Hand-over note after the visit to the weaving mill

The mill wants a portable warp tying machine. When a loom runs out of warp, each old end has to be knotted to an end of the new warp. By hand that takes two people most of a shift. We would make 300 a year.

**What it meets**
- The mill keeps its tying frames. Each has two racks, module 1, 20 degrees, 188 mm apart. The machine rides along them.
- The threads run crosswise in two sheets, 65 and 89 mm above the racks' pitch line. Each sheet has a one-and-one lease on two cords, and ends must be taken in that order.
- Thread density varies across a warp.
- The racks take at most 200 N of push, also when the machine runs against an end stop.
- The transformers have rectifiers and give 24 V DC, 4 A at most.

**What it must do**
- Tie at least 500 knots a minute, and slow down to 100 for weak yarn.
- Handle yarn from 50 to 1,200 denier.
- If either end is missing, tie nothing and wait.
- Let the operator work trial knots by hand, with no more than 20 N.

**Limits**
- One person lifts it from loom to loom: 12 kg at most.
- It travels in a case 350 mm each way inside.
- The shed is full of lint. Daily oiling and brushing are accepted.

**Money and making**
- Works cost should stay under 4,000 euros.
- We are a textile-machine works. No single piece may need more than 5,000 euros of tooling, and two fitters do all the assembly.

# The design

**What 500 knots a minute asks for**

At 500 a minute a knot has 120 ms. In that time the machine must pick one thread from each sheet, bring the two together, clamp, cut, knot, tighten and let go. I aim for 600 a minute, or 100 ms, to leave a margin. The other load cases are a head driven against its end stop, a missing thread, and a lift by one hand. For the lift I take 200 N, twice the expected weight.

**One shaft keeps the time**

Separate electric actuators would make the timing adjustable. But 24 V and 4 A give 96 W, under 9 W for each of eleven motions, and every one would need position sensing. One camshaft holds the phases by its shape, and the same shaft can be turned by hand. One turn makes one knot.

It carries ten disc cams and one face cam on a 12 mm shaft with a 4 x 4 key, in two 6000 bearings. The disc cams are 4 mm wide and work 3 mm levers through 8 mm rollers. Springs hold the rollers on, and the cams are phased so that one spring lets go while another is stretched.

**Fitting the motor into the case**

The housing is 220 mm wide at its rim. A 95 mm motor in line with the camshaft, with a 5:1 gearhead of about 45 mm, would make it 360, too wide for the case. So the motor lies above and behind the shaft and drives it through 20, 34 and 100 teeth. That turns 3,000 rpm into 600, and gives 0.16 N m x 5 x 0.9 = 0.72 N m. A pulse-width board sets the speed.

The hand crank has its own 20-tooth pinion and idler on the same wheel. Without a roller clutch in that pinion, the crank would spin at 3,000 rpm under the motor.

**Picking one thread from each sheet**

Two notched needles, one for each sheet, search outward and carry one thread each toward the middle. Their levers swing 5.45 degrees at a reach of 109 mm, which gives 10.4 mm of stroke. The needles can be changed to suit the yarn.

The lease cords run through four thin tubes, two for each sheet. An eight-tooth star wheel tilts them the other way after each pair, so the ends come off in order.

**Waiting when an end is missing**

A barbed feeder draws the pair back into the clamps and scissors. A grooved cam that drove it both ways would send it out even with one thread missing. Here a spring sends it out and the cam only brings it back. Two light feelers block its shoulders until each is turned by a thread. If one thread is absent, the feeder stays, its roller leaves the cam, and the star wheel doesn't step. The same pair is tried again in the next turn.

**Tying and tightening**

Crossed helical gears of 38 and 19 teeth turn the winder twice a knot. A gripper takes both cut tails while the clamps still hold them, and carries them round a 3 mm sleeve and into a hooked needle. The needle draws them through the loop and pinches them in the sleeve's mouth. An open blade then pulls the pair tight against that pinch and leaves it behind a guide plate on the left. The sleeve is hardened 420 stainless, because the sprung needle head rubs in it.

**Moving along without hurting the racks**

A fixed feed for each knot would drift away from the threads as their density changes. So each sheet has its own advance feeler, and each rack its own pawl and ratchet. Where the feeler meets yarn, its tail trips the pawl out. Otherwise one tooth of 72 turns a 24-tooth pinion, which moves the head 75.4 / 72 = 1.05 mm.

The cam only draws the pawl lever back, and a spring of at most 80 N feeds. At 23.3 mm from the pivot, against a pinion radius of 12 mm, that is about 155 N at the racks. A blocked head leaves the roller standing off its cam.

**Making 300 a year**

- Housing, cover, side lid and handle are sand cast in A356, then milled. A die-casting tool for the housing would break the 5,000 euro cap, and milling it from solid would start from some 20 kg of aluminium. Sand casting asks for 4.5 mm walls in the housing, 1.1 degrees of draft, and machined pads where things seat.
- Levers, side plates and guards are laser cut, so they need no blanking tools. Pivot and roller holes are reamed afterwards.
- Cams, ratchets and pawls are 16MnCr5, machined and hardened for wear. The spur gears are hobbed.
- Most pins, studs and collars are turned, many of them from free-cutting steel.
- Motor, ball bearings, cam rollers, roller clutch, sintered bushes, belt and switch are bought.

**Two fitters, several benches**

Knotter, camshaft, selector (needles, clamps and scissors), drive and cover are each built aside. The order is:
1. Press bushes and pins into the housing, and fit the knotter.
2. Fit the advance lever, ratchets and rack pinions.
3. Lower in the camshaft with its bearings on, and slide the bearing carriers over them.
4. Fit the extractor, then slide in the selector from the front.
5. Add scissor blades, belt, drive plate with motor, idlers and crank pinion.
6. Close with base plate, guards and cover, then add the crank.

**Check against the brief**

- Racks and sheets: met. The pinions' pitch line is 5 mm above the underside, and the sheets pass at 70 and 94 mm, so 65 and 89 mm above it. The pinions' teeth are 187.7 mm apart, middle to middle, for racks at 188.
- Rack push, 200 N: met, about 155 N.
- Supply, 4 A: met in steady running, where motor 2.8 A and lamp 0.13 A make 2.93 A. Starting isn't shown: 67 W in and 50 W out leave the motor at most 17 / 2.8² = 2.2 ohms, so on full voltage it would draw about 11 A or more. The board must limit the current, and short peaks are then to be tested.
- 500 knots a minute: the gearing gives 600. Knotting at that rate is to be tested.
- Slow running at 100: to be tested.
- 50 to 1,200 denier: to be tested. The paths and timing are worked out as geometry, and yarn may behave differently.
- Lease order: to be tested. When cranked slowly, the springs push the star wheel with an estimated 16.5 N where it needs 13 N, which is a thin reserve.
- Missing end: the feeder is blocked mechanically. The feelers' response to fine yarn is to be tested.
- Trial knots, 20 N: met. The 2 N m peak, over 5 and over 44 mm, is 9 N, which leaves 11 N for friction and motor drag.
- Varying thread density: to be tested. Each sheet's feeler sets its own feed, but it must sense fine yarn.
- 12 kg: met by estimate, at 10 kg.
- 350 mm case: met. The head is 281 wide, 277 deep and 293 high, and about 308 deep while the front flap swings. With the flap raised, 73 mm of depth are left for the cable.
- Lint: cams and drive gears sit inside the housing and cover, and the idler bearings are sealed. Other pivots need the daily oil. Endurance is to be tested.
- Tooling cap, 4,000 euros and the hours of two fitters: not costed, which must be done before release. Sand casting, laser-cut levers and bought drive parts serve the first two, and the benches the third.

Two more points stay open. The yarn mouth has to stay open, so moving blades can be reached there. Safety at the scissors is therefore missed: before release they must get a fixed guard that passes the threads but no fingertip, and the model lacks it. Still to be worked out are a slot too narrow for a fingertip that lets both threads come from their sheets to the cut, and a shape that clears the moving clamps and presser feet on either side. The guard must then be tried on a head. And nothing stops the machine at the end of a warp: the operator must switch it off. The mill has yet to be asked whether that will do; if not, the head needs a limit switch.

design.py (build123d, millimetres) builds the pieces and their assembly, and ends with product, the parts list, where each made piece names the folder of its shop programs. Its other words: bodies: what moves as one, the first standing still; joins: how the copies of a body hold; joints: a tree, each at 0 in the pose drawn; holds_by: the pair that keeps a setting, or hand, or load; stops: copies that meet at the end of a range; couples: gears, screws, belts and cables; followers: pushed along until they touch; springs: their two ends; order: each copy with the way it comes from, and how far; show: about six seconds of the product at work; comes_out: pulls right out; bends: pressed aside as the other moves; yearly: how many are made in a year; spec: the ratings, loads, sizes and flows of such a product; turn: leaves its place by turning; drives: what moves each axis; tools: tool points with their payload; harnesses: wires and cables with their ends, holds and runs, cut to length; tolerances: datums, sizes and fits that matter, by piece. Part 1 of 7:

FILE: design.py
"""Portable warp tying machine. Yarn runs along x, the head travels toward -y, and one camshaft turn ties one knot.

A needle carries the edge thread of each sheet toward the middle plane, and the feeder's barbs draw the pair back into scissors, clamps and knotter.
The pair lies on top of the knotter's sleeve, and is clamped and cut. The gripper takes both tails while the clamps still hold them. In the next turn it carries them
round the sleeve, across their standing part and into the hook, which draws them through the loop and pinches them in the sleeve.
The extractor pulls the knot tight against that hold, draws the tails out, and leaves the pair behind the head's guide plate.
"""

from functools import cache
from math import acos, atan, atan2, cos, degrees, dist, pi, radians, sin, tan

from build123d import *


# ---- Housing and cover. Pairs are (y, z) on axes along x, (x, z) on axes along y, (x, y) on upright ones.
BASE_T, WALL, COVER_WALL = 9, 4.5, 4
BASE_BEVEL = 2
RATCHET_WELL, WELL_FLOOR = (55, 80, 34, 66), 1.2  # in the base plate
SEAM_Z, TOP_Z = 158, 226
MID_Z, SHEET_GAP = 82, 24  # the two warp sheets lie above and below the middle plane
EDGE_Y = -19.5  # the edge of both sheets: only needles, lease tubes and advance feelers reach it in their planes
BACK_Y = 207
DRAFT = 1.1  # of the housing's walls, from the joint down
PANEL_X, SHOULDER_X, SIDE_X = 74, 92, 109  # half widths of the three steps
SHOULDER_Y, SIDE_Y, BULKHEAD_Y = 3, 29, 40
LEFT_X, KEEL_X = -77, -61  # the left wall at half height, and below the ledge
BULGE_X, BULGE_Y = -90, (96, 106)  # seat of the left bearing carrier, and where the wall steps out to it
CHIN_Y, CHIN_Z, SLOPE_TOP_Z, BULKHEAD_SILL_Z = -22, 36, 82, 85
SILL_Y, SILL_X = -27, (19, 61)
FLOOR_Z, FLOOR_T, CAST_FLOOR = 27, 3.4, (22, 26)  # milled pads, metal under the screws, and the floor between
FLOOR_PADS = [(-30, -10, 48, 68), (-30, -10, 160, 179), (18, 57, 84, 118)]
RIB_T, FLOOR_RIBS = 4, [((-60, 122), (5, 122)), ((5, 76), (5, 205)), ((5, 140), (105, 140))]  # under the floor
RATCHET_WINDOW = (57, 78.3, 33, 78)
CARRIER_SEAT_D, CARRIER_THREAD = 49, 9
LEDGE_Z, OVERHANG_Z, RIM_Z = 30, 141, 152
LUG_Z = 144  # underside of the lugs at the joint
MOUTH_Z, MOUTH_Y, MOUTH_X = (57, 97), 10, 66  # the notch in the right shoulder that takes the damper, and the side of the selector's way
PEDESTAL = [(62, -17, 4), (87, -17, 16), (87, 8.3, 3), (96, 8.3, 4), (96, 24, 4), (62, 24, 4)]
COLUMN, COLUMN_Z, COLUMN_TOP_Z = (83, 103, 8, 42, 9), 4, 101
COWL, COWL_X = [(32.5, 19), (32.5, 47, 9), (86, 42, 9), (86, 19)], 125  # over the right rack pinion
OPENING_X = (-60, 64)
SLOT_X = (-55.5, -41)
KNOTTER_WAY = [(-46, 20, 3), (-3.5, 20), (-3.5, -2, 2.5), (0, -2), (0, -10, 3)]  # the edge of the chin's slope; it lets the selector in
BARREL_WAY = (-30, -3.5, 15, 26)  # a notch in that edge, under the knotter's barrel
SIDE_LEAN, END_LEAN, CORNER_R, BEAD, BEAD_H = 4, 1.5, 6, 1.5, 1.5
BLEND, BOSS_BLEND = 3, 2.5  # in the castings' inside corners
# Steps of the cover: half width, front, top, radius of the sides, radius of the brow
SIDE_STEP, SHOULDER_STEP, PANEL_STEP = (SIDE_X, SIDE_Y, TOP_Z - 1, CORNER_R, 13), (SHOULDER_X, SHOULDER_Y, TOP_Z, 17, 13), (PANEL_X + 0.5, 0, TOP_Z + 1.5, 4, 15)
HUMP_R, HUMP_X, HUMP_STEPS, HUMP_RISE = 36.5, (-92, 90), (-85, -63), 2.5
LID_DEPTH, LID_SILL_Z, LID_GAP = 9, SEAM_Z + 4.5, 0.4
LID_DIMPLE, LID_DIMPLES = (1.5, 1), [(-2.6, 6.5 + 3 * k) for k in range(4)]  # diameter and depth; a row in the lid's front edge
LID_WALL, LID_SCREWS, LID_WINDOWS, LID_WINDOW_Z = 6, [(44, 30), (192, 30)], [(54, 98), (126, 182)], (170, 212)
COVER_SCREWS, COVER_SEAT_Z = [(-88, 114), (92, 114)], 223.5  # the right one clears the cam wheel
SLEEVE_D, SLEEVE_L = 8, 8  # locating sleeves round the cover screws
BASE_SCREWS = [(-50, 13), (43, -14), (-53, 196), (98, 196)]
HANDLE_FEET, HANDLE_BOSSES = [(24, 230), (160, 252)], [(33, 24, 3), (29, 25, 8)]  # bosses: width, depth, flare
HANDLE_TOP_Z = 284  # middle of the grip
SWITCH_AT, SWITCH_SIZE, SWITCH_Z, SWITCH_H, SWITCH_RIM = (82.5, 50), (33, 38), 232, 11, (12.5, 16.5)  # rim: at the front and the rear
SWITCH_SCREWS, SWITCH_SCREW_SEAT = [(71, 36), (94, 64)], 6
KNOB_AT, KNOB_X, FUSE_AT, FUSE_SEAT_X = (90, 212), 106.5, (50, 195), 106
SWITCH_WELL = (SWITCH_AT[0] - 9, SWITCH_AT[0] + 9, SWITCH_AT[1] - 8, SWITCH_AT[1] + 8)
FUSE_THREAD, FUSE_SEAT_D = 12, 17
KNOB_SEAT_X = (98.5, 102)  # the wall that the potentiometer clamps
GLAND_AT, GLAND_SEAT_Y, CABLE_D = (-62, 176), BACK_Y + 2, 8.5
TIE_POSTS, TIE_Z = [(-55, 112), (45, 30), (65, 98)], 219
BOARD_AT, BOARD_SIZE, BOARD_CORNER, BOARD_Z, BOARD_T = (10, 72), (70, 46), 2, 214, 1.6
BOARD_HOLES = [(u, v) for u in (-31, 31) for v in (-19, 19)]
PLATE_AT, PLATE_SIZE = (40, 104), (50, 42)
HOOD_AT, HOOD_X, HOOD_SLOPE, HOOD_OPEN = (0.5, 207), (-58.5, 6.5), 28, -115
HOOD_T, LEAF_T, CURL, HOOD_GRIP = 1.5, 1, 290, 0.02  # grip: the hood's curls are closed on their pin until it stays where it is put
HOOD_KNUCKLES, HOOD_FOLD = [-54, -46, -32, -18.5, -4.5, 4], (-50, -11.5)  # fold: where the cheeks hang on the face
HOOD_SCREWS = [(-50, 10), (-2, 10)]
WINDOW_X, WINDOW_Z = (-60, 8), (163, 209.5)
LAMP_AT, REFLECTOR_Y = (-26, 182), 17
FLAP_AT, FLAP_X, FLAP_H, FLAP_T, FLAP_SHUT = (-7, 153.5), (17, 63), 66.5, 1.2, 145
FLAP_KNUCKLES = [(17, 22), (36.5, 43.5), (51, 58)]
LEAF_KNUCKLES = [(22, 24.8), (30.7, 36.3), (43.7, 50.8), (58.2, 63)]
FLAP_STOP_X, FLAP_PAD_Y, FLAP_PAD_Z = (25, 30.5), 7, 170
FLAP_LUG = (5.3, 16)  # back and top of the stop's lug, which reaches the flanged part of the flap
FLAP_PIN_HEAD = (11.5, (6, FLAP_X[0] - 0.55))  # start; diameter and end. A DIN 137 washer behind it keeps the flap where it is put
FLAP_SCREWS = [(27.75, 164), (55, 164)]
FLAP_RIVETS, FLAP_BUTTON, FLAP_SPRING_T = [(37, 11.5), (43.5, 11.5)], (35, 53), 0.8
FLAP_PACKING_Y, FLAP_KINK_Z, FLAP_KINK = (-1, 2), 17, 1.9  # the kink lays the button on the flap
FLAP_STUDS = [(36.5, 63.5), (44, 63)]
UPPER_GUARD_SCREWS, LOWER_GUARD_SCREWS = [(48, 146), (92, 146)], [(20, 43), (70, 43)]
LOWER_GUARD_X, GUARD_T = -87, 1.2
GUSSET_X, GUIDE_SCREWS = (-72, -66), [(16, 130), (31, 112)]
GUSSET, GUSSET_WEB, GUSSET_WEB_Y = [(1, 126), (13, 105, 6), (13, 97, 2), (26, 97, 4), (BULKHEAD_Y, 108)], [(-69, 104), (-47, 127, 4)], (21, 25)
WIRE_SCREW, WIRE_D, WIRE_EYE, EYE_ANGLE, HOOK_AT = (-67, 131), 2.5, 3.3, 190, (-69, 101)
WIRE_PATH, WIRE_BEND = [(-WIRE_D / 2, WIRE_SCREW[1]), (-WIRE_D / 2, 122), (-16, 112), (-13, 88), (22, 85)], 7
HOOK_D, HOOK_SEAT, HOOK_PATH, HOOK_BEND = 2, 2.1, [(20, 0), (6, 0), (2, -5)], 4
STOP_SCREW, STOP_THREAD_Y, SKID_AT = (53.5, 14), -14, (-71, -15)

# ---- Drive: module 1 spur gears. Motor 3000 rpm x 20 / 100 = 600 knots a minute; the crank turns 5 times a knot.
CAM_AT, MOTOR_AT, CRANK_AT = (135, 116), (160, 204), (64, 209)
PINION_TEETH, WHEEL_TEETH, MOTOR_IDLER_TEETH, CRANK_IDLER_TEETH = 20, 100, 34, 58
GEAR_X, GEAR_W, BACKLASH = 76, 8, 0.1
DRIVE_PLATE_X, DRIVE_FEET = (65, 75), [(70, 38), (70, 195)]
MOTOR_D, MOTOR_L, MOTOR_CIRCLE = 52, 95, 36
CRANK_R, CRANK_ARM_X, CRANK_ARM_T, GRIP_L = 44, 121, 4, 44
CRANK_SEAT, SPINDLE_THREAD = 10, 7.5  # of the hub in the arm; depth for the hub's screw
SPINDLE_HEAD_X, CRANK_PIN_X, SPINDLE_END_X, CRANK_HUB_X = 52.9, 93.9, 100.5, (92.3, 126)
CLUTCH_X, CLUTCH_L, CLUTCH_BUSH_L = GEAR_X - 0.9, 12, 2.5  # from the left end of the crank's pinion: bush, clutch, bush
IDLER_BEARING, IDLER_SHOULDER = (8, 12.5, 22, 7), 1  # bearing 608: bore, inner ring, outside, width
IDLER_PRESS = 0.015  # N7 in bronze, which keeps its grip to 130 C
CAMSHAFT_D, JOURNAL_D, CAMSHAFT_X = 12, 10, (-80, 99)
BEARING_D, BEARING_W, CARRIER_D, CARRIER_CIRCLE = 26, 8, 32, 41  # bearing 6000
JOURNAL_FIT, BEARING_FLOAT = 0.004, 1.5  # k5; room behind each outer ring, for a shim on the left and a wave spring on the right
KEY_W, KEY_X, KEY_FLOOR, KEY_TOP = 4, (-69, 81), CAMSHAFT_D / 2 - 2.5, CAMSHAFT_D / 2 + 1.8  # DIN 6885, 4 x 4
NUT_THREAD_X = (GEAR_X + GEAR_W, CAMSHAFT_X[1] - BEARING_W)  # M12 x 1
CAM_W, CAM_HUB_D, CAM_ROOT, ROLLER_D = 4, 19, 0.5, 8

# ---- Fits
RUN, PRESS, BUSH_PRESS, KNURL_PRESS, CUT_PLAY = 0.04, 0.02, 0.03, 0.08, 0.1
BUSH_RUN = 0.06  # off a pin that runs in a pressed bush, whose bore closes by up to 0.02
ROLLER_SEAT = 4 - PRESS  # for the plain 4 h6 seat of a cam follower's stud
PEEN = (1, 0.8)  # the peened end of a hinge pin: how much wider than the pin, and how high
DOWEL_HOLE, DOWEL_SEAT, DOWEL_DEPTH = 2.98, 3.02, 6  # for ISO 2338 3 m6: tight in one piece, and sliding in the other
RELIEF = {3: (2.3, 1), 4: (3, 1.1), 5: (3.9, 1.2), 6: (4.6, 1.5), 12: (10.6, 2)}  # of a thread: diameter, width
PIN_D, BUSH_D, SHORT_BUSH, LONG_BUSH, LEVER_T = 6, 9, 9.9, 14.4, 3
SHAFT_D, SHAFT_BUSH_D, SHAFT_BUSH_L = 8, 12, 8

# ---- Coil springs; pin: the neck that a hook lies in
JAW_SPRING = dict(outer=5.5, wire=0.9, coils=18, free=25.5, pin=3.2, span=30)
LEVER_SPRING = dict(outer=5, wire=0.8, coils=23, free=26, pin=2.2, span=30)
RETURN_SPRING = dict(outer=5.5, wire=0.8, coils=24, free=27.5, pin=2.2, span=30)  # 9 to 21 N, for the longer strokes
FEEDER_SPRING = dict(outer=10, wire=1.4, coils=21, free=42.5, pin=3.2, span=61)  # 49 to 68 N: at its weakest it turns the star wheel
ADVANCE_SPRING = dict(outer=10, wire=1.6, coils=21, free=49, pin=3.2, span=56)  # 62 to 80 N: at most 155 N at the racks
HOLDER_SPRING = dict(outer=2.8, wire=0.4, coils=22, free=14, pin=1.2, span=18)
FEELER_SPRING = dict(outer=3, wire=0.2, coils=38, free=13, pin=1.2, span=18)  # 0.12 N, for thread feelers and advance pawls
BALANCE_SPRING = dict(outer=2.5, wire=0.15, coils=62, free=13.8, pin=2.2, span=20)  # 0.055 N: it just outweighs an advance feeler
LIGHT_SPRING = dict(outer=3, wire=0.3, coils=33, free=15.5, pin=1.2, span=18)
LINK_SPRING = dict(outer=5, wire=0.9, coils=34, free=38.2, pin=0.2, span=45)  # 22 N
LEASE_SPRING = dict(outer=7, wire=0.5, coils=9, free=27)
PADDLE_SPRING = dict(outer=3, wire=0.4, coils=38, free=20.3, pin=2.2, span=SHEET_GAP)
PUSH_SPRING = dict(outer=11.8, wire=0.7, coils=4, free=27)
NEEDLE_SPRING = dict(outer=11.8, wire=0.7, coils=5, free=26.5)
ADJUSTER_SPRING = dict(outer=9, wire=1, coils=4, free=12)
HOOK_HOLE = 1.5

# ---- Selector, clamps and scissors
UPPER_AT, LOWER_AT, TOP_AT = (90, 112), (90, 52), (108, 145)  # lever pins
NOSE_AT, ADJUSTER_X, JAW_AT = (-4, 106), 32, (-22, 39.5)
NEEDLE_STOP_T, ADJUSTER_SEAT_X = 4, ADJUSTER_X - 1  # the spring bears on an ISO 7089 washer
NEEDLE_STOP_D, NEEDLE_STOP_THROW = 15.5, 1.4  # an eccentric that locks itself
JAW_SHANK, JAW_THREAD, JAW_FLAT = (19, 69.5), 6, 2.2  # of the lower front pin
LEFT_PLATE_X, RIGHT_PLATE_X, PLATE_T = 20, 52, 3
# What the lower front pin carries: thicknesses, and the order from the left
JAW_STACK = dict(blade=1, plate=PLATE_T, spacer=8, middle=2, short=4, retainer=0.8, shim=1.2, cheek=3, sleeve=1.35, pad=1.5, nut=3)
JAW_ORDER = "blade plate spacer blade spacer middle short spacer retainer shim retainer shim cheek sleeve pad sleeve nut".split()
ADVANCE_FEELER_X, ADVANCE_FEELER_T, FEELER_BEND = (64.48, 61.68), 1.2, 5.6  # upper and lower
FINGER_LEAD, FEELER_SWING = (1.6, 0.9), 3  # their fingers fall back by this to the sheets' edge before the tails trip the pawls; degrees between the stops
FEELER_KNEE, FEELER_STOP, FEELER_CRANK = (-23, 67), (-6, 50), (40, 56, -2.3)  # where the release lever presses; the lower tail's crank: from, to, offset
BALANCE_Y, BALANCE_WEB = (23, 18), 0.9  # the springs' holes, and the metal that their hooks lie round
LOCKED_THREAD = PLATE_T + 2.2  # through the right plate and a thin nut
STUD_THREAD = 7.8  # of a lever's stud in aluminium
BLOCK_Y, BLOCK_Z, BLOCK_SCREWS = (44, 56), (62, 102), [(50, 97), (50, 67)]
FOOT_Y, FOOT_SCREWS, SELECTOR_SCREWS = (96, 116), [(101, 37), (111, 37)], [(32.5, 106), (42.5, 106)]
SELECTOR_DOWELS = [(27, 100), (48, 112)]
LOW_BAR_AT, LOW_BAR_D, TOP_BAR_AT = (60, 35), 4, (78, 160)
TOOL_HOLES = [(-68, -2), (-60, -2)]  # on the upper jaw levers, from their pin
SHIELD_BAR_AT, LEVER_SHIELD_SCREWS, REST_PIN_AT = (41, 128), [(-9, 128), (4.5, 128)], (6, 116.5)
PAD_SCREWS, DEPRESSOR_SCREW, GUIDE_SCREW = [(7, -10, 96.5), (8, -18, 53)], (10, 121), (8, 121)
HOLDER_AT, HOLDER_X, HOLDER_BUSH = (20, 126), 34.2, (4, 6, 6.2)  # bush: bore, outside, length
HOLDER_ARM, HOLDER_HEAD = [(-8.5, 124.5, 2), (-19, 108.5, 2)], (-22.5, -17, 104, 111)
UPPER_HOLDER_ARM = [(-14, 124, 1.5), HOLDER_ARM[-1]]  # its knee stands clear of the needle stop at every setting
NEEDLE_SEAT, NEEDLE_SCREW_Z = (EDGE_Y + 0.3, 110.5), 107.5
LEASE_X, LEASE_TUBES, LEASE_END_Y, LEASE_TILT = 35, 10, 107.5, 10
LEASE_TUBE, LEASE_FLANGE_Y, LEASE_COLLAR = (2.5, 1.6), (20, 24), (7, 2)  # the tube's outside and bore; the cords leave it 20 in front of the cross block
LEASE_MOUTH_Y, LEASE_DROP, LEASE_NECK, LEASE_BEND = -18.5, 7, 55, 5  # from its mouth each tube dives toward the middle plane
PADDLE_X, PADDLE_Y, PADDLE_HOLE = (4.2, 10.2), (64, 83.5), (6, 65.6)  # x from the lease shaft
STAR_AT, STAR_X, FEEDER_STROKE, FEEDER_SHOULDER_Y = (72, 82), 48.4, 23, 43.3
FEEDER_POINT_Y, FEEDER_BARB, FEEDER_SHANK = -19.5, [(-0.9, 9.4, 0.3), (-3.2, 4.5, 0.3), (8, 4.5)], 5.2  # heights from the middle plane; the crests go 6 past the threads
STAR_STOP = (102.4, 84.3)  # a pin on the feeder: it stops the star wheel at 51 degrees
FEEDER_PIN, FEEDER_SPRING_X, HEAVY_BAR_D = (108, 130), 42.5, 4
LEASE_PAWL_TIP = (-20.8, 4.7)  # from its pivot: it takes a tooth 0.9 deep, and turns the star wheel 48 degrees
FEELER_AT, FEELER_X, LEASE_PAWL_AT = (28.5, 94), RIGHT_PLATE_X - 1.65, (115, 72.5)
FEELER_NOSE_T, FEELER_NOSE = 0.5, [(21, 92.5, 1.5), (15, 92, 1.3), (5, 85.6, 0.7), (-6, 85.9, 0.7), (-15, 91.5, 0.7), (-19.8, 91.5, 0.7)]
WASTE_AT, BELT_X, BELT_D, PULLEY_D = (31, MID_Z), 59.5, 3, 22
DISC_SEAT, DISC_WAY = 5, 10  # of the waste disc's stud, and its holes that reach the cross block's screws
DAMPER_AT, FEELER_SCREW, RELEASE_AT, DAMPER_SCREWS = (-3.5, 71.5), (-3.5, 81), (70.5, -17), [(75, -8), (75, 1)]
RELEASE_POSE, RELEASE_TURN = 12, 20  # the lever's handle, and its turn from there to where both advance feelers are pressed back
RELEASE_HUB_D, RELEASE_FINGER = 9, (-9.4, 0, -7.3, -4.65)  # the finger as it lies then, from the lever's screw
DAMPER_X, DAMPER_FOOT = (66, 80), (76, -22, 64.5)  # the foot's right side, front and top
DAMPER_TIP_X = 65.3
DAMPER_RING, DAMPER_GAP = (5, 2.5), 2  # an O-ring, squeezed by a fifth, keeps the knob's setting
DAMPER_KNURL, ADJUSTER_KNURL, BARREL_KNURL = (22, 92, 96), (16.5, 44, 49.5), (20, 25, 33)  # diameter, from, to
BLADE_T, BLADE_EDGE, BLADE_BEVEL = 0.9, [(-15, 8.8), (18, 6.3)], 30  # the edge, from the middle plane
BLADE_SHEET, BLADE_FLANGE, BLADE_FLANGE_Z = 1, 5.9, (23, 33)  # before its face is ground; the flange's reach and its heights
BLADE_SEAT_Y, FLANGE_SCREWS = (13.6, 17.8), [(3.9, 25.5), (3.9, 30.5)]  # the head of the blade's holder
FIXED_BLADE, FIXED_BEVEL, BLADE_SCREWS = (2.5, 26, 6), 80, [(-9, MID_Z), (5, MID_Z)]
BLADE_REST_Y, BLADE_REST_H = (12, 20), 22  # the part of the tongue that open blades lie on
SCISSOR_SPRING_T, SCISSOR_SPRING_SCREWS = 0.5, [(33, MID_Z), (38, MID_Z)]
NEEDLE_FORM, NEEDLE_NOTCH = [(0.58, 0), (0.58, 18), (0.3, 19.3)], [(0.25, 16), (0.7, 16.2), (0.7, 17.3)]
JAW_X, JAW_TAIL_X, TONGUE_X = 12.5, (2, 5), (-2.5, 1, 10.5, 13)  # the jaws' right side; the steps of the tongue
TONGUE_SEAT_X = 4  # of its two screws
SHIELD_AT, SHIELD_LEAN = (-17, 84), 35
SHIELD_T, DIVIDER_GAP, DIVIDER_T = 0.8, 1.5, 1  # on the left of the tongue's nose
TAB_T, TAB_Y, TAB_Z, TAB_SCREWS = 1.2, (-5, 1), (121.1, 134), [(27, 124.6), (44, 121.2)]  # the screws
DEPRESSOR_X, DEPRESSOR_Y, DEPRESSOR_Z = -8.5, (6.5, 13.5), 83.7  # its foot's plane and underside; with the clamps shut it lays the upper thread by the lower
THREAD_GUIDE_Y = (9.5, 13)
UPPER_JAW_WINDOW, UPPER_JAW_Z = (4, 10.5, -6, 4), (91, 105)
LOWER_JAW_X, LOWER_JAW_POST, LOWER_JAW_Z = 4, -11, (49, 58.5, 73)  # left side; front of its post; underside, step and top
CLAMP_LEAF_T, CLAMP_LEAF_BEND, JAW_CORNER = (0.2, 0.3), 1.4, 1.5  # the lower leaf is longer and slotted, and so thicker
CLAMP_HEEL_Z, CLAMP_SOLE_Y = 91.8, (-15.5, -5.8, -3)  # of the upper leaf; nose, crown and toe of its sole: the threads cross under the crown
CLAMP_SOLE_Z, CLAMP_CROWN, CLAMP_SLOPES = 87, 25, (10, 1)  # shut, each sole presses a thread of 0.1 with 2 N
LEAF_SLOT_X, LEAF_SLOT_ENDS, LEAF_SLOT_W = (6.5, 10), (-14.5, 66), 2  # of the lower leaf; ends: y on the step, z on the post
STAR_STEPS, WASTE_D, WASTE_TEETH_Z = (3.4, 5.6, 6.3), 70, (0.4, 2.4)  # ends of ratchet, lobes and hub
STAR_LOBES = (11, 13.7)  # from the axis to the flats and to the flat tops
LEASE_HUB_Y = (75, 81)

# ---- Knotter, catcher and extractor
KNOTTER_X, KNOTTER_Z, FRAME_W = -20, 75.6, 16  # the axis lies under the middle plane, so that both threads arrive above it
BEAM_Z = (41.5, 57.5)  # of the frame
KNOTTER_SCREWS, KNOTTER_DOWELS = [(KNOTTER_X - 2, 58), (KNOTTER_X, 172)], [(KNOTTER_X + 4.5, 62.5), (KNOTTER_X - 4.5, 166)]
HEAD_X, HEAD_Y, BARREL_FLAT = (-34, -8.5), (24, 46), (9.5, 6)  # the frame's head; height and length of the flat for the guide
HEAD_STEP_Z, BARREL_Y, BARREL_OIL_Y = 90, (9, 43), 19.8  # the head is cut back under this height, to the barrel's shoulder
BARREL_SHANK, BARREL_SCREW_RISE = 15.98, 25  # the lock screw points up by this angle, so that a key reaches it over the chin
GUIDE_NOTCH = (-8.5, 78.7, 86)  # its back, floor and roof
WINDER_BORE, WINDER_FLAT, WINDER_Y, WINDER_SLOT = 4.6, (3.6, 124, 129), (-7, 8, 137.5), 1  # y: nose, collar and rear end
BEAK_D, WAIST_D, WAIST_R, WAIST_Y = 9, 7.2, 4, (-2, 3.8)
WINDER_BUSH_Y = (BARREL_Y[0] + 1, 114.9)
GRIPPER_T, GRIPPER_R, GRIPPER_LUG_Y = 0.8, (6.2, 8), (3, 7.5)
GRIPPER_KNEE_Y, GRIPPER_BEND, GRIPPER_JAW = -4.5, 80, 4  # the jaw is bent the way it turns
GRIPPER_LEAF_T, GRIPPER_NIP, GRIPPER_LIP, GRIPPER_FLARE = 0.2, 2.2, 2.6, 45  # along the jaw to where the leaf presses; its lead-in
PUSH_TUBE, NEEDLE_SLEEVE, NEEDLE_D = (4.5, 3.1), (3, 1.6), 1.5  # drawn tubes: outside and bore
PUSH_TIP_Y, SLEEVE_TIP_Y, NEEDLE_TIP_Y = -1.3, -11.5, -16.5
SLEEVE_MOUTH, SLEEVE_LEAD = (2, 20), (2.7, 60)  # bore and depth; width and angle of its polished lead-in
NEEDLE_KNEE_Y, NEEDLE_SET, NEEDLE_BEND, NEEDLE_CHAMFER = -10, 7, 6, 0.2  # the head is bent up, 0.5 more than the mouth allows
NEEDLE_HEAD_T, NEEDLE_FLAT_Y = 0.8, -2.5  # flat underneath back to here, it is a leaf spring
NEEDLE_HOOK = [(-0.1, -15.2, 0.2), (1, -14.1), (1, -9.5), (-0.1, -11)]  # open to the right, where the tails come from
SPIRAL_TEETH, SPIRAL_W, HELIX = (38, 19), 8, -45  # crossed helical gears, left-handed
SPIRAL_PINION_END = 2.1  # behind the camshaft's axis, clear of the push lever
FELT_AT, FELT_D, FELT_Z = (KNOTTER_X, CAM_AT[0]), 10, (49.5, 61.5)  # under the spiral pinion
REAR_AT, PUSH_TIP, HOOK_TIP = (166, 145), (151.5, KNOTTER_Z), (171.7, KNOTTER_Z)
POST_Y, SEAT_Y = (165, 170), (197.5, 199.5)
PUSH_COLLAR_Y, PUSH_HUB, THRUST_WASHER = (153.8, 157.9), (8.5, 152.5, 160.5), (8.7, 14, 0.8)  # hub: diameter, from, to
PUSH_SLIT, PUSH_SCREW, PUSH_SCREW_SEAT = 0.6, (-4.4, sum(PUSH_COLLAR_Y) / 2), 2.2  # of the collar's clamp; the seat from the slit's middle
NEEDLE_COLLAR_Y, NEEDLE_HUB = (173.2, 174.7), (9, 180.2)  # hub: diameter and end
REAR_ANCHOR = (178, 115)
CATCHER_AT, CATCHER_Z, CATCHER_ENDS_Y = (-19, 33), 103, (-9.5, 107)
CATCHER_BEND_Y, CATCHER_SLOPE, CATCHER_ARM_X = 19, 28, [(-32.5, -27.5), (-39, -35)]  # the arm's sides at the hub and at the knee
CATCHER_ROLLER_X, CATCHER_PIN, CATCHER_ANCHOR = -56, (-38, 70), (-68, 70)
FACE_CAM_X, FACE_CAM_D, FACE_CAM_LIFT, FACE_CAM_TIME = (-70, -60), 52, 7, 60
FACE_CAM_TRACK, FACE_CAM_WEB = 5, 2.5
HUB_D, HUB_ROOT, HUB_Z, HUB_LEAD, HUB_STARTS, HUB_GROOVE = 22, 18, (3, 17), 30, 3, 4  # the catcher's hub; nothing meshes with its grooves
STUD_LOCK_Z, STUD_SEAT, STUD_NECK = 98.5, 8, 5  # the screw that locks the catcher's stud
CATCHER_COLLAR, COLLAR_SCREWS = (11, 20.6, 26.6), (210, 330)  # diameter, and from and to above the catcher; the angles of its screws
EXTRACTOR_AT, ROCKER_AT = (-15, 17), (100, 145)
ROD_HEELS, ROD_Z, ROD_GUIDE_Y = [(-8, 40, 4.5), (112, 42, 4)], 41, (30, 62)  # round heels of arm and lever
EXTRACTOR_PIN, EXTRACTOR_ANCHOR = (-9.4, 30.5), (20.5, 33)
PRONG_PATH, PRONG_Y = [(-51.1, 45), (-51.1, 51, 3), (-73, 66.5, 5), (-68, 84)], [(-18, -9), (7.5, 13.5)]  # its middle line, and its width at each bend
PRONG_BELLY_Y, PRONG_BEAK = -12, [(11.5, 74, 2), (18, 77.5, 0.6), (8, 81.5, 10), (-4, 71, 0.5)]  # throat, crest, ramp and point
ROCKER_BOSS_X = -57.4

# ---- Advance: one tooth of 72 moves a 24-tooth pinion 1.05 along its module 1 rack
ADVANCE_AT, RATCHET_D, RATCHET_TEETH, RATCHET_BORE, RATCHET_SEAT = (50, 17), 30, 72, 7, 5.9
LEFT_SHAFT, RIGHT_SHAFT, SHAFT_FLAT = (137, (124.5, 130.5)), (57, (45.3, 51.3)), 3.5  # length, and where the flat lies
RATCHET_X, RATCHET_W = (59.5, 67.7), 4
RACK_PINION_TEETH, RACK_PINION_W, RACK_PINION_X = 24, 5.5, (-72.6, 120.6)
ADVANCE_BUSH_X, ADVANCE_BORES = [KEEL_X, 49.4, 77.9, SIDE_X - SHAFT_BUSH_L], [(KEEL_X, 1, 10), (SIDE_X, -1, 62)]  # bores: mouth, way, depth
PAWL_AT, PAWL_TAIL, PAWL_X, PAWL_W = (62, 37), (77, 37), (60.4, 66.8), 6
PAWL_RELIEF = 1.5  # degrees by which the lever backs off after its feed, so that the pawls lie loose
PAWL_TAIL_X, PAWL_TAIL_R = (0.15, 2.6), 2.2  # from the middle of the pawl, beside its spring
PAWL_HORN = [(-1, 3.6), (7.6, 7.4, 1), (3.8, 10.2, 0.3), (8.2, 9.4, 1), (9, 6.2, 1), (3, 0)]  # its beak meets the end of the feeler's tail
PAWL_HORN_X, PAWL_BEAK_X, PAWL_BEAK_Z = {1: (-3, 1.1), -1: (-3, 0.5)}, -4.9, 7.5  # left and right pawl; the right beak overhangs
FEELER_END, FEELER_TAIL_H = (69.6, 47.7), (3, 4.2)  # the lower corner of a tail's end; its height, and the end's
PAWL_BORE, PAWL_SPIGOT, PAWL_THREAD, ADVANCE_SPRING_X = 7, 1.7, 4.8, 78.5  # the stud's spigot fits the lever, and its thread takes a thin nut
PAWL_SPRING_X = (PAWL_X[0] - 1.5, PAWL_X[1] + 1.5)
BRAKE_PAD, BRAKE_SEAT, BRAKE_PADS = (10, 8), 3.5, [(x, ADVANCE_AT[0]) for x in (30, 92.5)]  # squeezed by 0.5, each holds its rack with about 30 N

# ---- Cams. x: middle of the lever; side: where its roller sits; arm: pivot to roller; pitch: camshaft to roller at rest;
# hand: which way round the cam the roller lies; moves: camshaft degrees, and the lever's swing there.
# The cams are so phased that one spring is let go while another is stretched: their torques largely cancel.
CAMS = {
    "extractor": dict(x=-49, side=1, pivot=ROCKER_AT, arm=30, pitch=27, hand=-1, moves={51: 0, 130: -6.8, 173: -6.8, 262: 0}),
    "hook": dict(x=-31.5, side=-1, pivot=REAR_AT, arm=30, pitch=27, hand=1, moves={163: 0, 218: 13, 290: 13, 360: 0}),
    "push": dict(x=-8.5, side=1, pivot=REAR_AT, arm=30, pitch=31, hand=1, moves={56: 0, 120: -7.7, 165: -7.7, 191: -9, 239: 0, 245: 0, 275: -2, 320: -2, 355: 0}),
    "clamp": dict(x=6.5, side=-1, pivot=UPPER_AT, arm=35, pitch=30, hand=-1, moves={42: 0, 192: 0, 272: 2.8, 305: 2.8}),
    "scissor": dict(x=15.5, side=-1, pivot=UPPER_AT, arm=35, pitch=30, hand=-1, moves={220: 0, 290: 3.7, 360: 0}),
    "presser": dict(x=25, side=-1, pivot=UPPER_AT, arm=35, pitch=30, hand=-1, moves={0: 0, 40: 2.3, 227: 2.3, 292: 0}),
    "lease": dict(x=LEASE_X, side=-1, pivot=TOP_AT, arm=30, pitch=24, hand=-1, moves={10: 0, 77: -6.7, 190: -6.7, 240: 0}),
    "needle": dict(x=40.5, side=1, pivot=UPPER_AT, arm=35, pitch=30, hand=-1, moves={0: 0, 22: -0.75, 82: 4.7, 146: 4.7, 214: 0}),
    "feeder": dict(x=50, side=1, pivot=TOP_AT, arm=27, pitch=31, hand=1, moves={66: 0, 152: -25, 244: 0}),
    "advance": dict(x=71.5, side=-1, pivot=ADVANCE_AT, arm=128, pitch=20.5, hand=-1, moves={57: 0, 143: -7.2, 158: -7.2, 237: PAWL_RELIEF, 276: 0}),
}
LANE = {"prong": CAMS["extractor"]["x"], **{name: cam["x"] for name, cam in CAMS.items()}}
SPRING_SIDE = {"clamp": -1, "scissor": -1, "presser": 1, "needle": 1, "lease": -1, "push": 1, "hook": -1, "prong": 1}
CAM_X = {name: cam["x"] + 4.5 * cam["side"] - CAM_W / 2 for name, cam in CAMS.items()}
SPIRAL_X, PULLEY_X = KNOTTER_X - SPIRAL_W / 2, BELT_X - 2.2
STACK = sorted([FACE_CAM_X[0], SPIRAL_X, PULLEY_X, GEAR_X, *CAM_X.values()])  # each hub reaches the next piece

X, Y, Z = (1, 0, 0), (0, 1, 0), (0, 0, 1)
LEFT, FRONT, DOWN = (-1, 0, 0), (0, -1, 0), (0, 0, -1)


# ---- Plane geometry
def polar(r, angle, about=(0, 0)):
    return about[0] + r * cos(radians(angle)), about[1] + r * sin(radians(angle))


def heading(a, b):
    return degrees(atan2(b[1] - a[1], b[0] - a[0]))


def swung(point, angle, about=(0, 0)):
    return polar(dist(point, about), heading(about, point) + angle, about)


def rel(point, origin):
    return (point[0] - origin[0], point[1] - origin[1], *point[2:])


def off(point, du, dv):
    return point[0] + du, point[1] + dv


def below(point):
    """The same place for the lower warp sheet."""
    return (point[0], 2 * MID_Z - point[1], *point[2:])


def apex(a, from_a, b, from_b, hand):
    """The point at given distances from a and b."""
    d = dist(a, b)
    return polar(from_a, heading(a, b) + hand * degrees(acos((from_a**2 + d**2 - from_b**2) / (2 * from_a * d))), a)


def roller_at(name):
    cam = CAMS[name]
    return apex(cam["pivot"], cam["arm"], CAM_AT, cam["pitch"], cam["hand"])


def hub_length(x):
    return STACK[STACK.index(x) + 1] - x


def in_mesh(a, teeth_a, turn_a, b, teeth_b):
    """The turn of gear b that puts a gap opposite a tooth of gear a."""
    line = heading(a, b)
    return line + 180 + (180 + (line - turn_a) * teeth_a) / teeth_b


MOTOR_IDLER_AT = apex(CAM_AT, (WHEEL_TEETH + MOTOR_IDLER_TEETH) / 2, MOTOR_AT, (PINION_TEETH + MOTOR_IDLER_TEETH) / 2, 1)
CRANK_IDLER_AT = apex(CAM_AT, (WHEEL_TEETH + CRANK_IDLER_TEETH) / 2, CRANK_AT, (PINION_TEETH + CRANK_IDLER_TEETH) / 2, 1)
MOTOR_SCREWS = [polar(MOTOR_CIRCLE / 2, a, MOTOR_AT) for a in (-30, 150)]
CARRIER_SCREWS = [polar(CARRIER_CIRCLE / 2, a, CAM_AT) for a in (90, 210, 330)]
FEEDER_ANCHOR, ADVANCE_ANCHOR = polar(FEEDER_SPRING["span"], 176, FEEDER_PIN), polar(ADVANCE_SPRING["span"], 135, PAWL_AT)


# ---- Sketches
def outline(*corners):
    """A closed sketch through corners (u, v) or (u, v, radius)."""
    turns = []
    for before, here, after in zip(corners[-1:] + corners[:-1], corners, corners[1:] + corners[:1]):
        p = Vector(*here[:2])
        if len(here) < 3 or here[2] <= 0:
            turns.append([p])
            continue
        a, b = (Vector(*before[:2]) - p).normalized(), (Vector(*after[:2]) - p).normalized()
        half = acos(a.dot(b)) / 2
        leg = here[2] / tan(half)
        turns.append([p + a * leg, p + (a + b).normalized() * here[2] * (1 / sin(half) - 1), p + b * leg])
    with BuildSketch() as sketch:
        with BuildLine():
            for turn, following in zip(turns, turns[1:] + turns[:1]):
                if len(turn) == 3:
                    ThreePointArc(*turn)
                if (turn[-1] - following[0]).length > 1e-6:
                    Line(turn[-1], following[0])
        make_face()
    return sketch.sketch


def band(t, *path):
    """The edge of bent sheet, t thick, about its middle line; a corner's third figure is its radius on that line."""
    ways = [heading(a, b) for a, b in zip(path, path[1:])]
    sides = {1: [], -1: []}
    for point, come, go in zip(path, ways[:1] + ways, ways + ways[-1:]):
        bend = (go - come + 180) % 360 - 180
        for side, corners in sides.items():
            place = polar(side * t / 2 / cos(radians(bend / 2)), come + bend / 2 + 90, point)
            corners.append((*place, point[2] - side * t / 2 * (1 if bend > 0 else -1)) if len(point) > 2 else place)
    return outline(*sides[1], *reversed(sides[-1]))


def web(*chains):
    """A lever's outline: bosses (u, v, radius), each joined to the next of its chain by their tangents."""
    with BuildSketch() as sketch:
        for chain in chains:
            for a, b in zip(chain, chain[1:]):
                way, flank = heading(a, b), degrees(acos((a[2] - b[2]) / dist(a[:2], b[:2])))
                ends = [polar(a[2], way + flank, a), polar(a[2], way - flank, a), polar(b[2], way - flank, b), polar(b[2], way + flank, b)]
                with BuildLine():
                    ThreePointArc(ends[0], polar(-a[2], way, a), ends[1])
                    Line(ends[1], ends[2])
                    ThreePointArc(ends[2], polar(b[2], way, b), ends[3])
                    Line(ends[3], ends[0])
                make_face()
    return sketch.sketch


def oblong(u0, u1, v0, v1, r=0):
    return outline((u0, v0, r), (u1, v0, r), (u1, v1, r), (u0, v1, r))


def disc(d, place=(0, 0)):
    with BuildSketch() as sketch:
        with Locations(place):
            Circle(d / 2)
    return sketch.sketch


def blended(radius, *shapes):
    """Outlines joined into one, with its inside corners rounded."""
    with BuildSketch() as sketch:
        add(shapes)
        edges = sketch.face().outer_wire().order_edges()
        hand = 1 if sum((e @ a).cross(e @ b).Z for e in edges for a, b in ((0, 0.5), (0.5, 1))) > 0 else -1
        corners = [a @ 1 for a, b in zip(edges, edges[1:] + edges[:1]) if hand * (a % 1).cross(b % 0).Z < -0.2]
        fillet([sketch.vertices().sort_by_distance(corner)[0] for corner in corners], radius)
    return sketch.sketch


def gear_outline(teeth, helix=0, backlash=BACKLASH):
    """Involute teeth of module 1 and 20 degrees, with a tooth on the first axis."""
    pitch = teeth / 2 / cos(radians(helix))
    pressure = atan(tan(radians(20)) / cos(radians(helix)))
    base, root, tip = pitch * cos(pressure), pitch - 1.25, pitch + 1
    start = max(base, root)

    def half(r):
        roll = acos(min(base / r, 1))
        return degrees(pi / 2 / teeth - backlash / 2 / pitch + tan(pressure) - pressure - tan(roll) + roll)

    radii = [start + (tip - start) * share for share in (0, 0.15, 0.4, 0.7, 1)]
    edges = []
    for k in range(teeth):
        mid, step = 360 * k / teeth, 360 / teeth
        for side in (-1, 1):
            edges.append(Edge.make_spline([Vector(*polar(r, mid + side * half(r))) for r in radii]))
            if start > root:
                edges.append(Edge.make_line(polar(root, mid + side * half(start)), polar(start, mid + side * half(start))))
        edges.append(Edge.make_three_point_arc(polar(tip, mid - half(tip)), polar(tip, mid), polar(tip, mid + half(tip))))
        edges.append(Edge.make_three_point_arc(polar(root, mid + half(start)), polar(root, mid + step / 2), polar(root, mid + step - half(start))))
    return Face(Wire(edges))


# ---- Features of the part that is being built
def pad(profile, axis, start, end, mode=Mode.ADD):
    """Extrudes a sketch along an axis; its figures are (y, z) along X, (x, z) along Y and (x, y) along Z."""
    plane = {X: Plane.YZ.offset(start), Y: Plane.XZ.offset(-start), Z: Plane.XY.offset(start)}[axis]
    extrude(plane * profile, amount=end - start, dir=axis, mode=mode)


def pocket(profile, axis, start, end):
    pad(profile, axis, start, end, Mode.SUBTRACT)


def bosses(d, places, axis, start, end, mode=Mode.ADD):
    with BuildSketch() as sketch:
        with Locations(*[tuple(place[:2]) for place in places]):
            Circle(d / 2)
    pad(sketch.sketch, axis, start, end, mode)


def holes(d, places, axis=X, start=-300, end=300):
    bosses(d, places, axis, start, end, Mode.SUBTRACT)


def plate(profile, t=LEVER_T):
    pad(profile, X, -t / 2, t / 2)


def spin(*corners, place=Location(), mode=Mode.ADD):
    """Revolves corners (r, z) about the z axis of a place."""
    plane = Plane(place)
    revolve(place * (Plane.XZ * outline(*corners)), Axis(plane.origin, plane.z_dir), mode=mode)


def turned(start, *steps, bore=0, lead=0.3):
    """Steps (diameter, z of its end) along z, with a lead-in at both ends."""
    corners, z = [], start
    for d, end in steps:
        corners += [(d / 2, z), (d / 2, end)]
        z = end
    if lead:
        (r0, z0), (r1, z1) = corners[0], corners[-1]
        corners = [(r0 - lead, z0), (r0, z0 + lead), *corners[1:-1], (r1, z1 - lead), (r1 - lead, z1)]
    spin((bore / 2, start), *corners, (bore / 2, z))


def join(part, feature, radius=BLEND, mode=Mode.ADD):
    """Adds a feature to a casting, or cuts it, and rounds the edges where the two meet."""
    add(feature, mode=mode)
    fillet(part.edges(Select.NEW), radius)


def threaded(d, end):
    """The steps of a thread and its relief."""
    root, width = RELIEF[d]
    return (d, end - width), (root, end)


def driver_slot(top, width=1, depth=1):
    pocket(oblong(-15, 15, -width / 2, width / 2), Z, top - depth, top)


def drill_hole(d, depth, place, mode=Mode.SUBTRACT):
    """Ends in the drill's point."""
    spin((0, 0), (d / 2, 0), (d / 2, depth), (0, depth + 0.3 * d), place=place, mode=mode)


def countersink(d, place):
    """For ISO 10642."""
    spin((0, 0), (1.12 * d, 0), (0, -1.12 * d), place=place, mode=Mode.SUBTRACT)


def keyed_bore(root=0):
    """12 H7 with a DIN 6885 keyway; root rounds its corners in a hub that is hardened."""
    holes(CAMSHAFT_D, [(0, 0)], Z)
    pocket(oblong(0, KEY_TOP, -KEY_W / 2, KEY_W / 2, root), Z, -50, 50)


def rooted_hub(d, face, end):
    """A hub with a round root, so that it doesn't crack in the quench."""
    spin((0, face - 1), (d / 2 + 1, face - 1), (d / 2 + 1, face), (d / 2, face, CAM_ROOT), (d / 2, end), (0, end))


def flatted_hole(place):
    """For the jaw pin, whose flat keeps the blades from turning."""
    with BuildSketch() as sketch:
        add(disc(PIN_D + CUT_PLAY, place))
        with Locations(off(place, 0, -JAW_FLAT - CUT_PLAY / 2 - 1)):
            Rectangle(PIN_D, 2, mode=Mode.SUBTRACT)
    pocket(sketch.sketch, X, -10, 10)


def dowel_slot(places):
    """The seat of the second dowel is long toward the first, so that their spacing need not agree."""
    return web([(*polar(side * 0.6, heading(*places), places[1]), DOWEL_SEAT / 2) for side in (-1, 1)])


def dowel_seats(places):
    holes(DOWEL_SEAT, places[:1], Z, FLOOR_Z, FLOOR_Z + DOWEL_DEPTH)
    pocket(dowel_slot(places), Z, FLOOR_Z, FLOOR_Z + DOWEL_DEPTH)


def at(x, y, z, way=Z, turn=0):
    """A place whose z axis points along way."""
    across = Y if way in (X, LEFT) else Z if way[0] and way[1] else X
    return Plane((x, y, z), x_dir=across, z_dir=way).location * Rot(0, 0, turn)


O = [(0, 0)]
FLIP = Rot(0, 180, 0)  # turns a piece for the upper sheet over for the lower one


# ---- Housing, cover and what they carry
def step_corners(grow=0):
    """The right half of the joint between housing and cover, from front to rear."""
    panel, shoulder, side = PANEL_X + grow / 2, SHOULDER_X + grow, SIDE_X + grow
    return [(panel - 1.3, -grow, 4), (panel + 1, SHOULDER_Y - grow, BLEND), (shoulder, SHOULDER_Y - grow, 15.4 + grow / 2), (shoulder, SIDE_Y - grow, BLEND),
            (side, SIDE_Y - grow, CORNER_R + grow), (side, BACK_Y + grow, CORNER_R + grow)]


def to_left(corners):
    return [(-x, *rest) for x, *rest in reversed(corners)]


def step_plan(grow=0):
    return outline(*step_corners(grow), *to_left(step_corners(grow)))


def rounded_block(profile, start, end, top=0, bottom=0, axis=Z):
    """top and bottom: the radii of the edges at its end and at its start."""
    with BuildPart() as block:
        pad(profile, axis, start, end)
        for radius, face in ((top, -1), (bottom, 0)):
            if radius:
                fillet(block.faces().sort_by(Axis((0, 0, 0), axis))[face].edges(), radius)
    return block.part


def drafted(profile, root, tip, angle=DRAFT, radius=0):
    """A block that narrows from the height root to the height tip, where its edges may be round."""
    with BuildPart() as block:
        pad(profile, Z, *sorted((root, tip)))
        draft(block.faces().filter_by(lambda f: abs(f.normal_at().Z) < 0.5), Plane((0, 0, root), z_dir=(0, 0, tip - root)), angle)
        if radius:
            fillet(block.faces().sort_by(Axis.Z)[-1 if tip > root else 0].edges(), radius)
    return block.part


def pinion_cowl():
    with BuildPart() as cowl:
        pad(outline(*COWL), X, SIDE_X - 7, COWL_X)
        fillet(cowl.faces().sort_by(Axis.X)[-1].edges().filter_by(lambda e: e.center().Z > COWL[0][1] + 1), BLEND)
    return cowl.part


def wall_boss(d, place, axis, root, face):
    """On a casting's outer wall, from root to face along an axis. It runs out to the joint, so that the pattern draws."""
    (u, z), way = place, 1 if face > root else -1
    tip = z + (d if z > SEAM_Z else -d)
    lean = [(face + way * (abs(z - SEAM_Z) - abs(level - SEAM_Z)) * tan(radians(DRAFT)), level) for level in (SEAM_Z, tip)]
    with BuildPart() as boss:
        pad(web([(u, z, d / 2), (u, SEAM_Z, d / 2 + 0.05 * abs(z - SEAM_Z))]), axis, *sorted((root, face + 3 * way)))
        pad(outline((root, SEAM_Z), *lean, (root, tip)), Y if axis == X else X, -300, 300, Mode.INTERSECT)
    return boss.part


def left_wall(inset, z, front, rear):
    """Corners of the left wall at a height, from front to rear; it bulges round the camshaft's bearing."""
    x, bulge = (top + inset + (SEAM_Z - z) * tan(radians(DRAFT)) for top in (LEFT_X - 2, BULGE_X - 3))
    return [(x, front, 6), (x, BULGE_Y[0] + inset / 2, 8 + inset), (bulge, BULGE_Y[1] + inset / 2, 8 - inset / 2), (bulge, rear, 6)]

def housing_tub():
    """The stepped tub and its chin. On the left the rim overhangs the way of the tied ends."""
    slope = [(CHIN_Y, BASE_T), (CHIN_Y, CHIN_Z, 8), (BULKHEAD_Y, SLOPE_TOP_Z, BLEND), (BULKHEAD_Y, BULKHEAD_SILL_Z)]
    way = drafted(outline(*left_wall(0, 0, -40, 220), (-130, 220, 6), (-130, -40, 6)), 0, OVERHANG_Z, radius=BLEND)
    with BuildPart() as tub:
        add(drafted(step_plan(), SEAM_Z, BASE_T))
        join(tub, way, mode=Mode.SUBTRACT)
        join(tub, rounded_block(oblong(*COLUMN), BASE_T, COLUMN_TOP_Z, top=8), BOSS_BLEND)
        join(tub, wall_boss(CARRIER_SEAT_D + 5, CAM_AT, X, SIDE_X - 3, SIDE_X + 2), BOSS_BLEND)
        join(tub, pinion_cowl(), BOSS_BLEND)
        add(drafted(step_plan(1.2), SEAM_Z, RIM_Z - 4, 11))
        add(rounded_block(oblong(50, COLUMN[0] + 3, -20, MOUTH_Y, 7), 0, MOUTH_Z[1], top=6), mode=Mode.SUBTRACT)
        pocket(outline((-10, 0), (BULKHEAD_Y, 0), (BULKHEAD_Y, OVERHANG_Z, BLEND), (-10, OVERHANG_Z)), X, -120, OPENING_X[1])
        with BuildPart():
            pad(outline(*slope, (BULKHEAD_Y + 2, BULKHEAD_SILL_Z), (BULKHEAD_Y + 2, BASE_T)), X, LEFT_X - 2, SILL_X[0])
            add(way, mode=Mode.SUBTRACT)
        pocket(outline((-120, 0), (KEEL_X + 0.6, 0), (KEEL_X, LEDGE_Z, BLEND), (-120, LEDGE_Z)), Y, -40, 220)
        pocket(outline((-120, 120), (GUSSET_X[0], 120), (GUSSET_X[0], OVERHANG_Z), (LEFT_X + 1, OVERHANG_Z + 5, 5), (LEFT_X + 1, RIM_Z, BOSS_BLEND), (-120, RIM_Z)),
               Y, -10, SIDE_Y + 1.5)
    return tub.part


def floor_pockets():
    """Under the floor, between ribs, screw bosses and the bearings of the advance shafts.."""
    left, right, front, rear, y = KEEL_X + WALL, SIDE_X - WALL - 3, CHIN_Y + WALL, BACK_Y - WALL - 3, ADVANCE_AT[0]
    with BuildSketch() as plan:
        add(outline((-37, front), (63, front), (63, 36), (right, 36), (right, rear), (left, rear), (left, 12), (-37, 12)))
        metal = [web([(*a, RIB_T / 2), (*b, RIB_T / 2)]) for a, b in FLOOR_RIBS]
        metal += [oblong(*span, y - 15, y + 10, 3) for span in ((KEEL_X, KEEL_X + SHAFT_BUSH_L), (49, 62), (RATCHET_WINDOW[1] - 2, 86), (SIDE_X - 10, SIDE_X))]
        metal += [oblong(*sorted((u - 6 * du, u + 20 * du)), *sorted((v - 6 * dv, v + 20 * dv)), 6) for (u, v), (du, dv) in zip(BASE_SCREWS, ((-1, -1), (1, -1), (-1, 1), (1, 1)))]
        add(metal, mode=Mode.SUBTRACT)
        offset(amount=-4)
        offset(amount=4)
    return [drafted(face, BASE_T, CAST_FLOOR[0], 2, BLEND) for face in plan.faces()]


@cache
def housing_outside():
    with BuildPart() as form:
        add(housing_tub())
        # The damper's pedestal, the column's foot, and the sill under the selector
        add(rounded_block(outline(*PEDESTAL), BASE_T, MOUTH_Z[0], top=BLEND))
        add(rounded_block(oblong(*COLUMN[:3], SIDE_Y, COLUMN[-1]), COLUMN_Z, BASE_T, bottom=4))
        pad(outline((SILL_X[0] - 4, CHIN_Y), (SILL_X[0], CHIN_Y, BOSS_BLEND), (SILL_X[0], SILL_Y, 2), (SILL_X[1], SILL_Y, 3), (SILL_X[1] + 1, -19, BLEND), (69, -19, 4), (74, -16),
                    (74, BULKHEAD_Y + 2), (SILL_X[0] - 4, BULKHEAD_Y + 2)), Z, BASE_T, FLOOR_Z)
        pocket(outline((SILL_Y, 18), (SILL_Y + 2, FLOOR_Z), (SILL_Y, FLOOR_Z)), X, SILL_X[0], OPENING_X[1])
        # Gusset, with its web and the boss of the wire guide
        pad(outline((GUSSET[0][0], LUG_Z), *GUSSET, (BULKHEAD_Y, LUG_Z)), X, *GUSSET_X)
        pad(outline((GUSSET_WEB[0][0], SEAM_Z), *GUSSET_WEB, (GUSSET_WEB[1][0], SEAM_Z)), Y, *GUSSET_WEB_Y)
        pad(outline((GUSSET_X[0], LUG_Z), *[(WIRE_SCREW[0] + side * 5, WIRE_SCREW[1] - 5, 4.9) for side in (-1, 1)], (WIRE_SCREW[0] + 5, LUG_Z)), Y, 0, 11)
        # Posts of the lower guard
        for place in LOWER_GUARD_SCREWS:
            join(form, rounded_block(disc(10, place), LOWER_GUARD_X, LEFT_X + 2, axis=X), BOSS_BLEND)
        add(floor_pockets(), mode=Mode.SUBTRACT)
    return form.part


def lug(place, wall, r=7, z=LUG_Z):
    """Hangs from the joint, and runs from a screw's place into a wall."""
    return drafted(web([(*place, r), (*wall, r)]), SEAM_Z + 2 * BLEND, z, radius=BLEND)


def gear_room():
    right, rear, front, floor, top = SIDE_X - WALL, BACK_Y - WALL, BULKHEAD_Y + WALL - 1, CAST_FLOOR[1], SEAM_Z + BLEND + 1
    cheek, shoulder, keel = OPENING_X[1] + WALL + 0.5, SHOULDER_X - WALL, KEEL_X + WALL - 2
    right_half = [(cheek, front, 2), (cheek, MOUTH_Y + WALL - 1, 6), (shoulder, MOUTH_Y + WALL - 1, 8), (shoulder, SIDE_Y + WALL, 6), (right, SIDE_Y + WALL, 6), (right, rear, 6)]
    (left_screw, right_screw), (front_foot, rear_foot) = COVER_SCREWS, DRIVE_FEET
    with BuildPart() as upper:
        add(drafted(outline(*reversed(left_wall(WALL, top, front, rear)), (0, front, 6), (0, rear, 6)), top, LEDGE_Z + WALL, radius=BLEND))
        join(upper, rounded_block(oblong(LEFT_X - 5, CATCHER_ANCHOR[0] + 4, CATCHER_ANCHOR[1] - 5, CATCHER_ANCHOR[1] + 5, 3), CATCHER_Z - 5, CATCHER_Z + LEVER_T, 1, 1), mode=Mode.SUBTRACT)
    with BuildPart() as room:
        add(drafted(outline((keel, front, 6), *right_half, (keel, rear, 6)), top, floor, radius=BLEND))
        join(room, rounded_block(disc(CARRIER_SEAT_D + 1, CAM_AT), SIDE_X - CARRIER_THREAD, SIDE_X, axis=X), BOSS_BLEND, Mode.SUBTRACT)
        join(room, lug(right_screw, (SIDE_X, right_screw[1])), BOSS_BLEND, Mode.SUBTRACT)
        join(room, lug(rear_foot, (rear_foot[0], BACK_Y)), mode=Mode.SUBTRACT)
        add(upper.part)
        # Hollows of the overhang, the cheek, the pedestal, the column and the chin
        add(drafted(oblong(-SIDE_X + 7, -64.5, SIDE_Y + 6, rear - 1, 4), SEAM_Z, OVERHANG_Z + 5, 2, BLEND))
        add(drafted(outline((cheek, 7.5, 5), (shoulder - 0.5, 7.5, 12), (shoulder - 0.5, SIDE_Y, 5), (cheek, SIDE_Y, 5)), SEAM_Z, MOUTH_Z[1] + 6, radius=BLEND))
        add(rounded_block(outline((70.5, -12.5, 3.5), (82, -12.5, 7.5), (82, SIDE_Y, 4), (70.5, SIDE_Y, 4)), floor, MOUTH_Z[0] - 7, BLEND, BLEND))
        add(rounded_block(oblong(PANEL_X + 2, COLUMN[1] - WALL, MOUTH_Y + WALL, 48, 5), floor, COLUMN_TOP_Z - WALL, 4, BLEND))
        add(rounded_block(outline((CHIN_Y + WALL, floor, 3.5), (CHIN_Y + WALL, CHIN_Z - 2.3, 4), (60, 91.2, 4), (60, floor, 4)), keel + 2.5, SILL_X[0], bottom=BLEND, axis=X))
        add(rounded_block(outline((-5, LEDGE_Z + 6, 3.5), (-5, 42.4, 4), (54, 86.2, 4), (54, LEDGE_Z + 6, 4)), LEFT_X + WALL + 0.3, keel + 7, bottom=BLEND, axis=X))
        # The rod's guide, bosses of the left bearing and the extractor's lever, lugs, and the pads
        join(room, rounded_block(oblong(KEEL_X - 1, LANE["extractor"] + 7, *ROD_GUIDE_Y, 5), floor - 1, ROD_Z + 7, top=4), BOSS_BLEND, Mode.SUBTRACT)
        with BuildPart(mode=Mode.SUBTRACT):
            spin((0, 0), (CARRIER_SEAT_D / 2 + 8, 0), (CARRIER_SEAT_D / 2, CARRIER_THREAD), (0, CARRIER_THREAD), place=at(BULGE_X, *CAM_AT, X))
            bosses(14, [ROCKER_AT], X, left_screw[0], ROCKER_BOSS_X)
            add([lug(left_screw, (-SIDE_X, left_screw[1]), z=LUG_Z - 8), lug(front_foot, (OPENING_X[1], front_foot[1]), 6, LUG_Z - 10)])
            add([drafted(oblong(x0 - 2, x1 + 2, y0 - 2, y1 + 2, 5), floor, FLOOR_Z, 60) for x0, x1, y0, y1 in FLOOR_PADS])
    return room.part
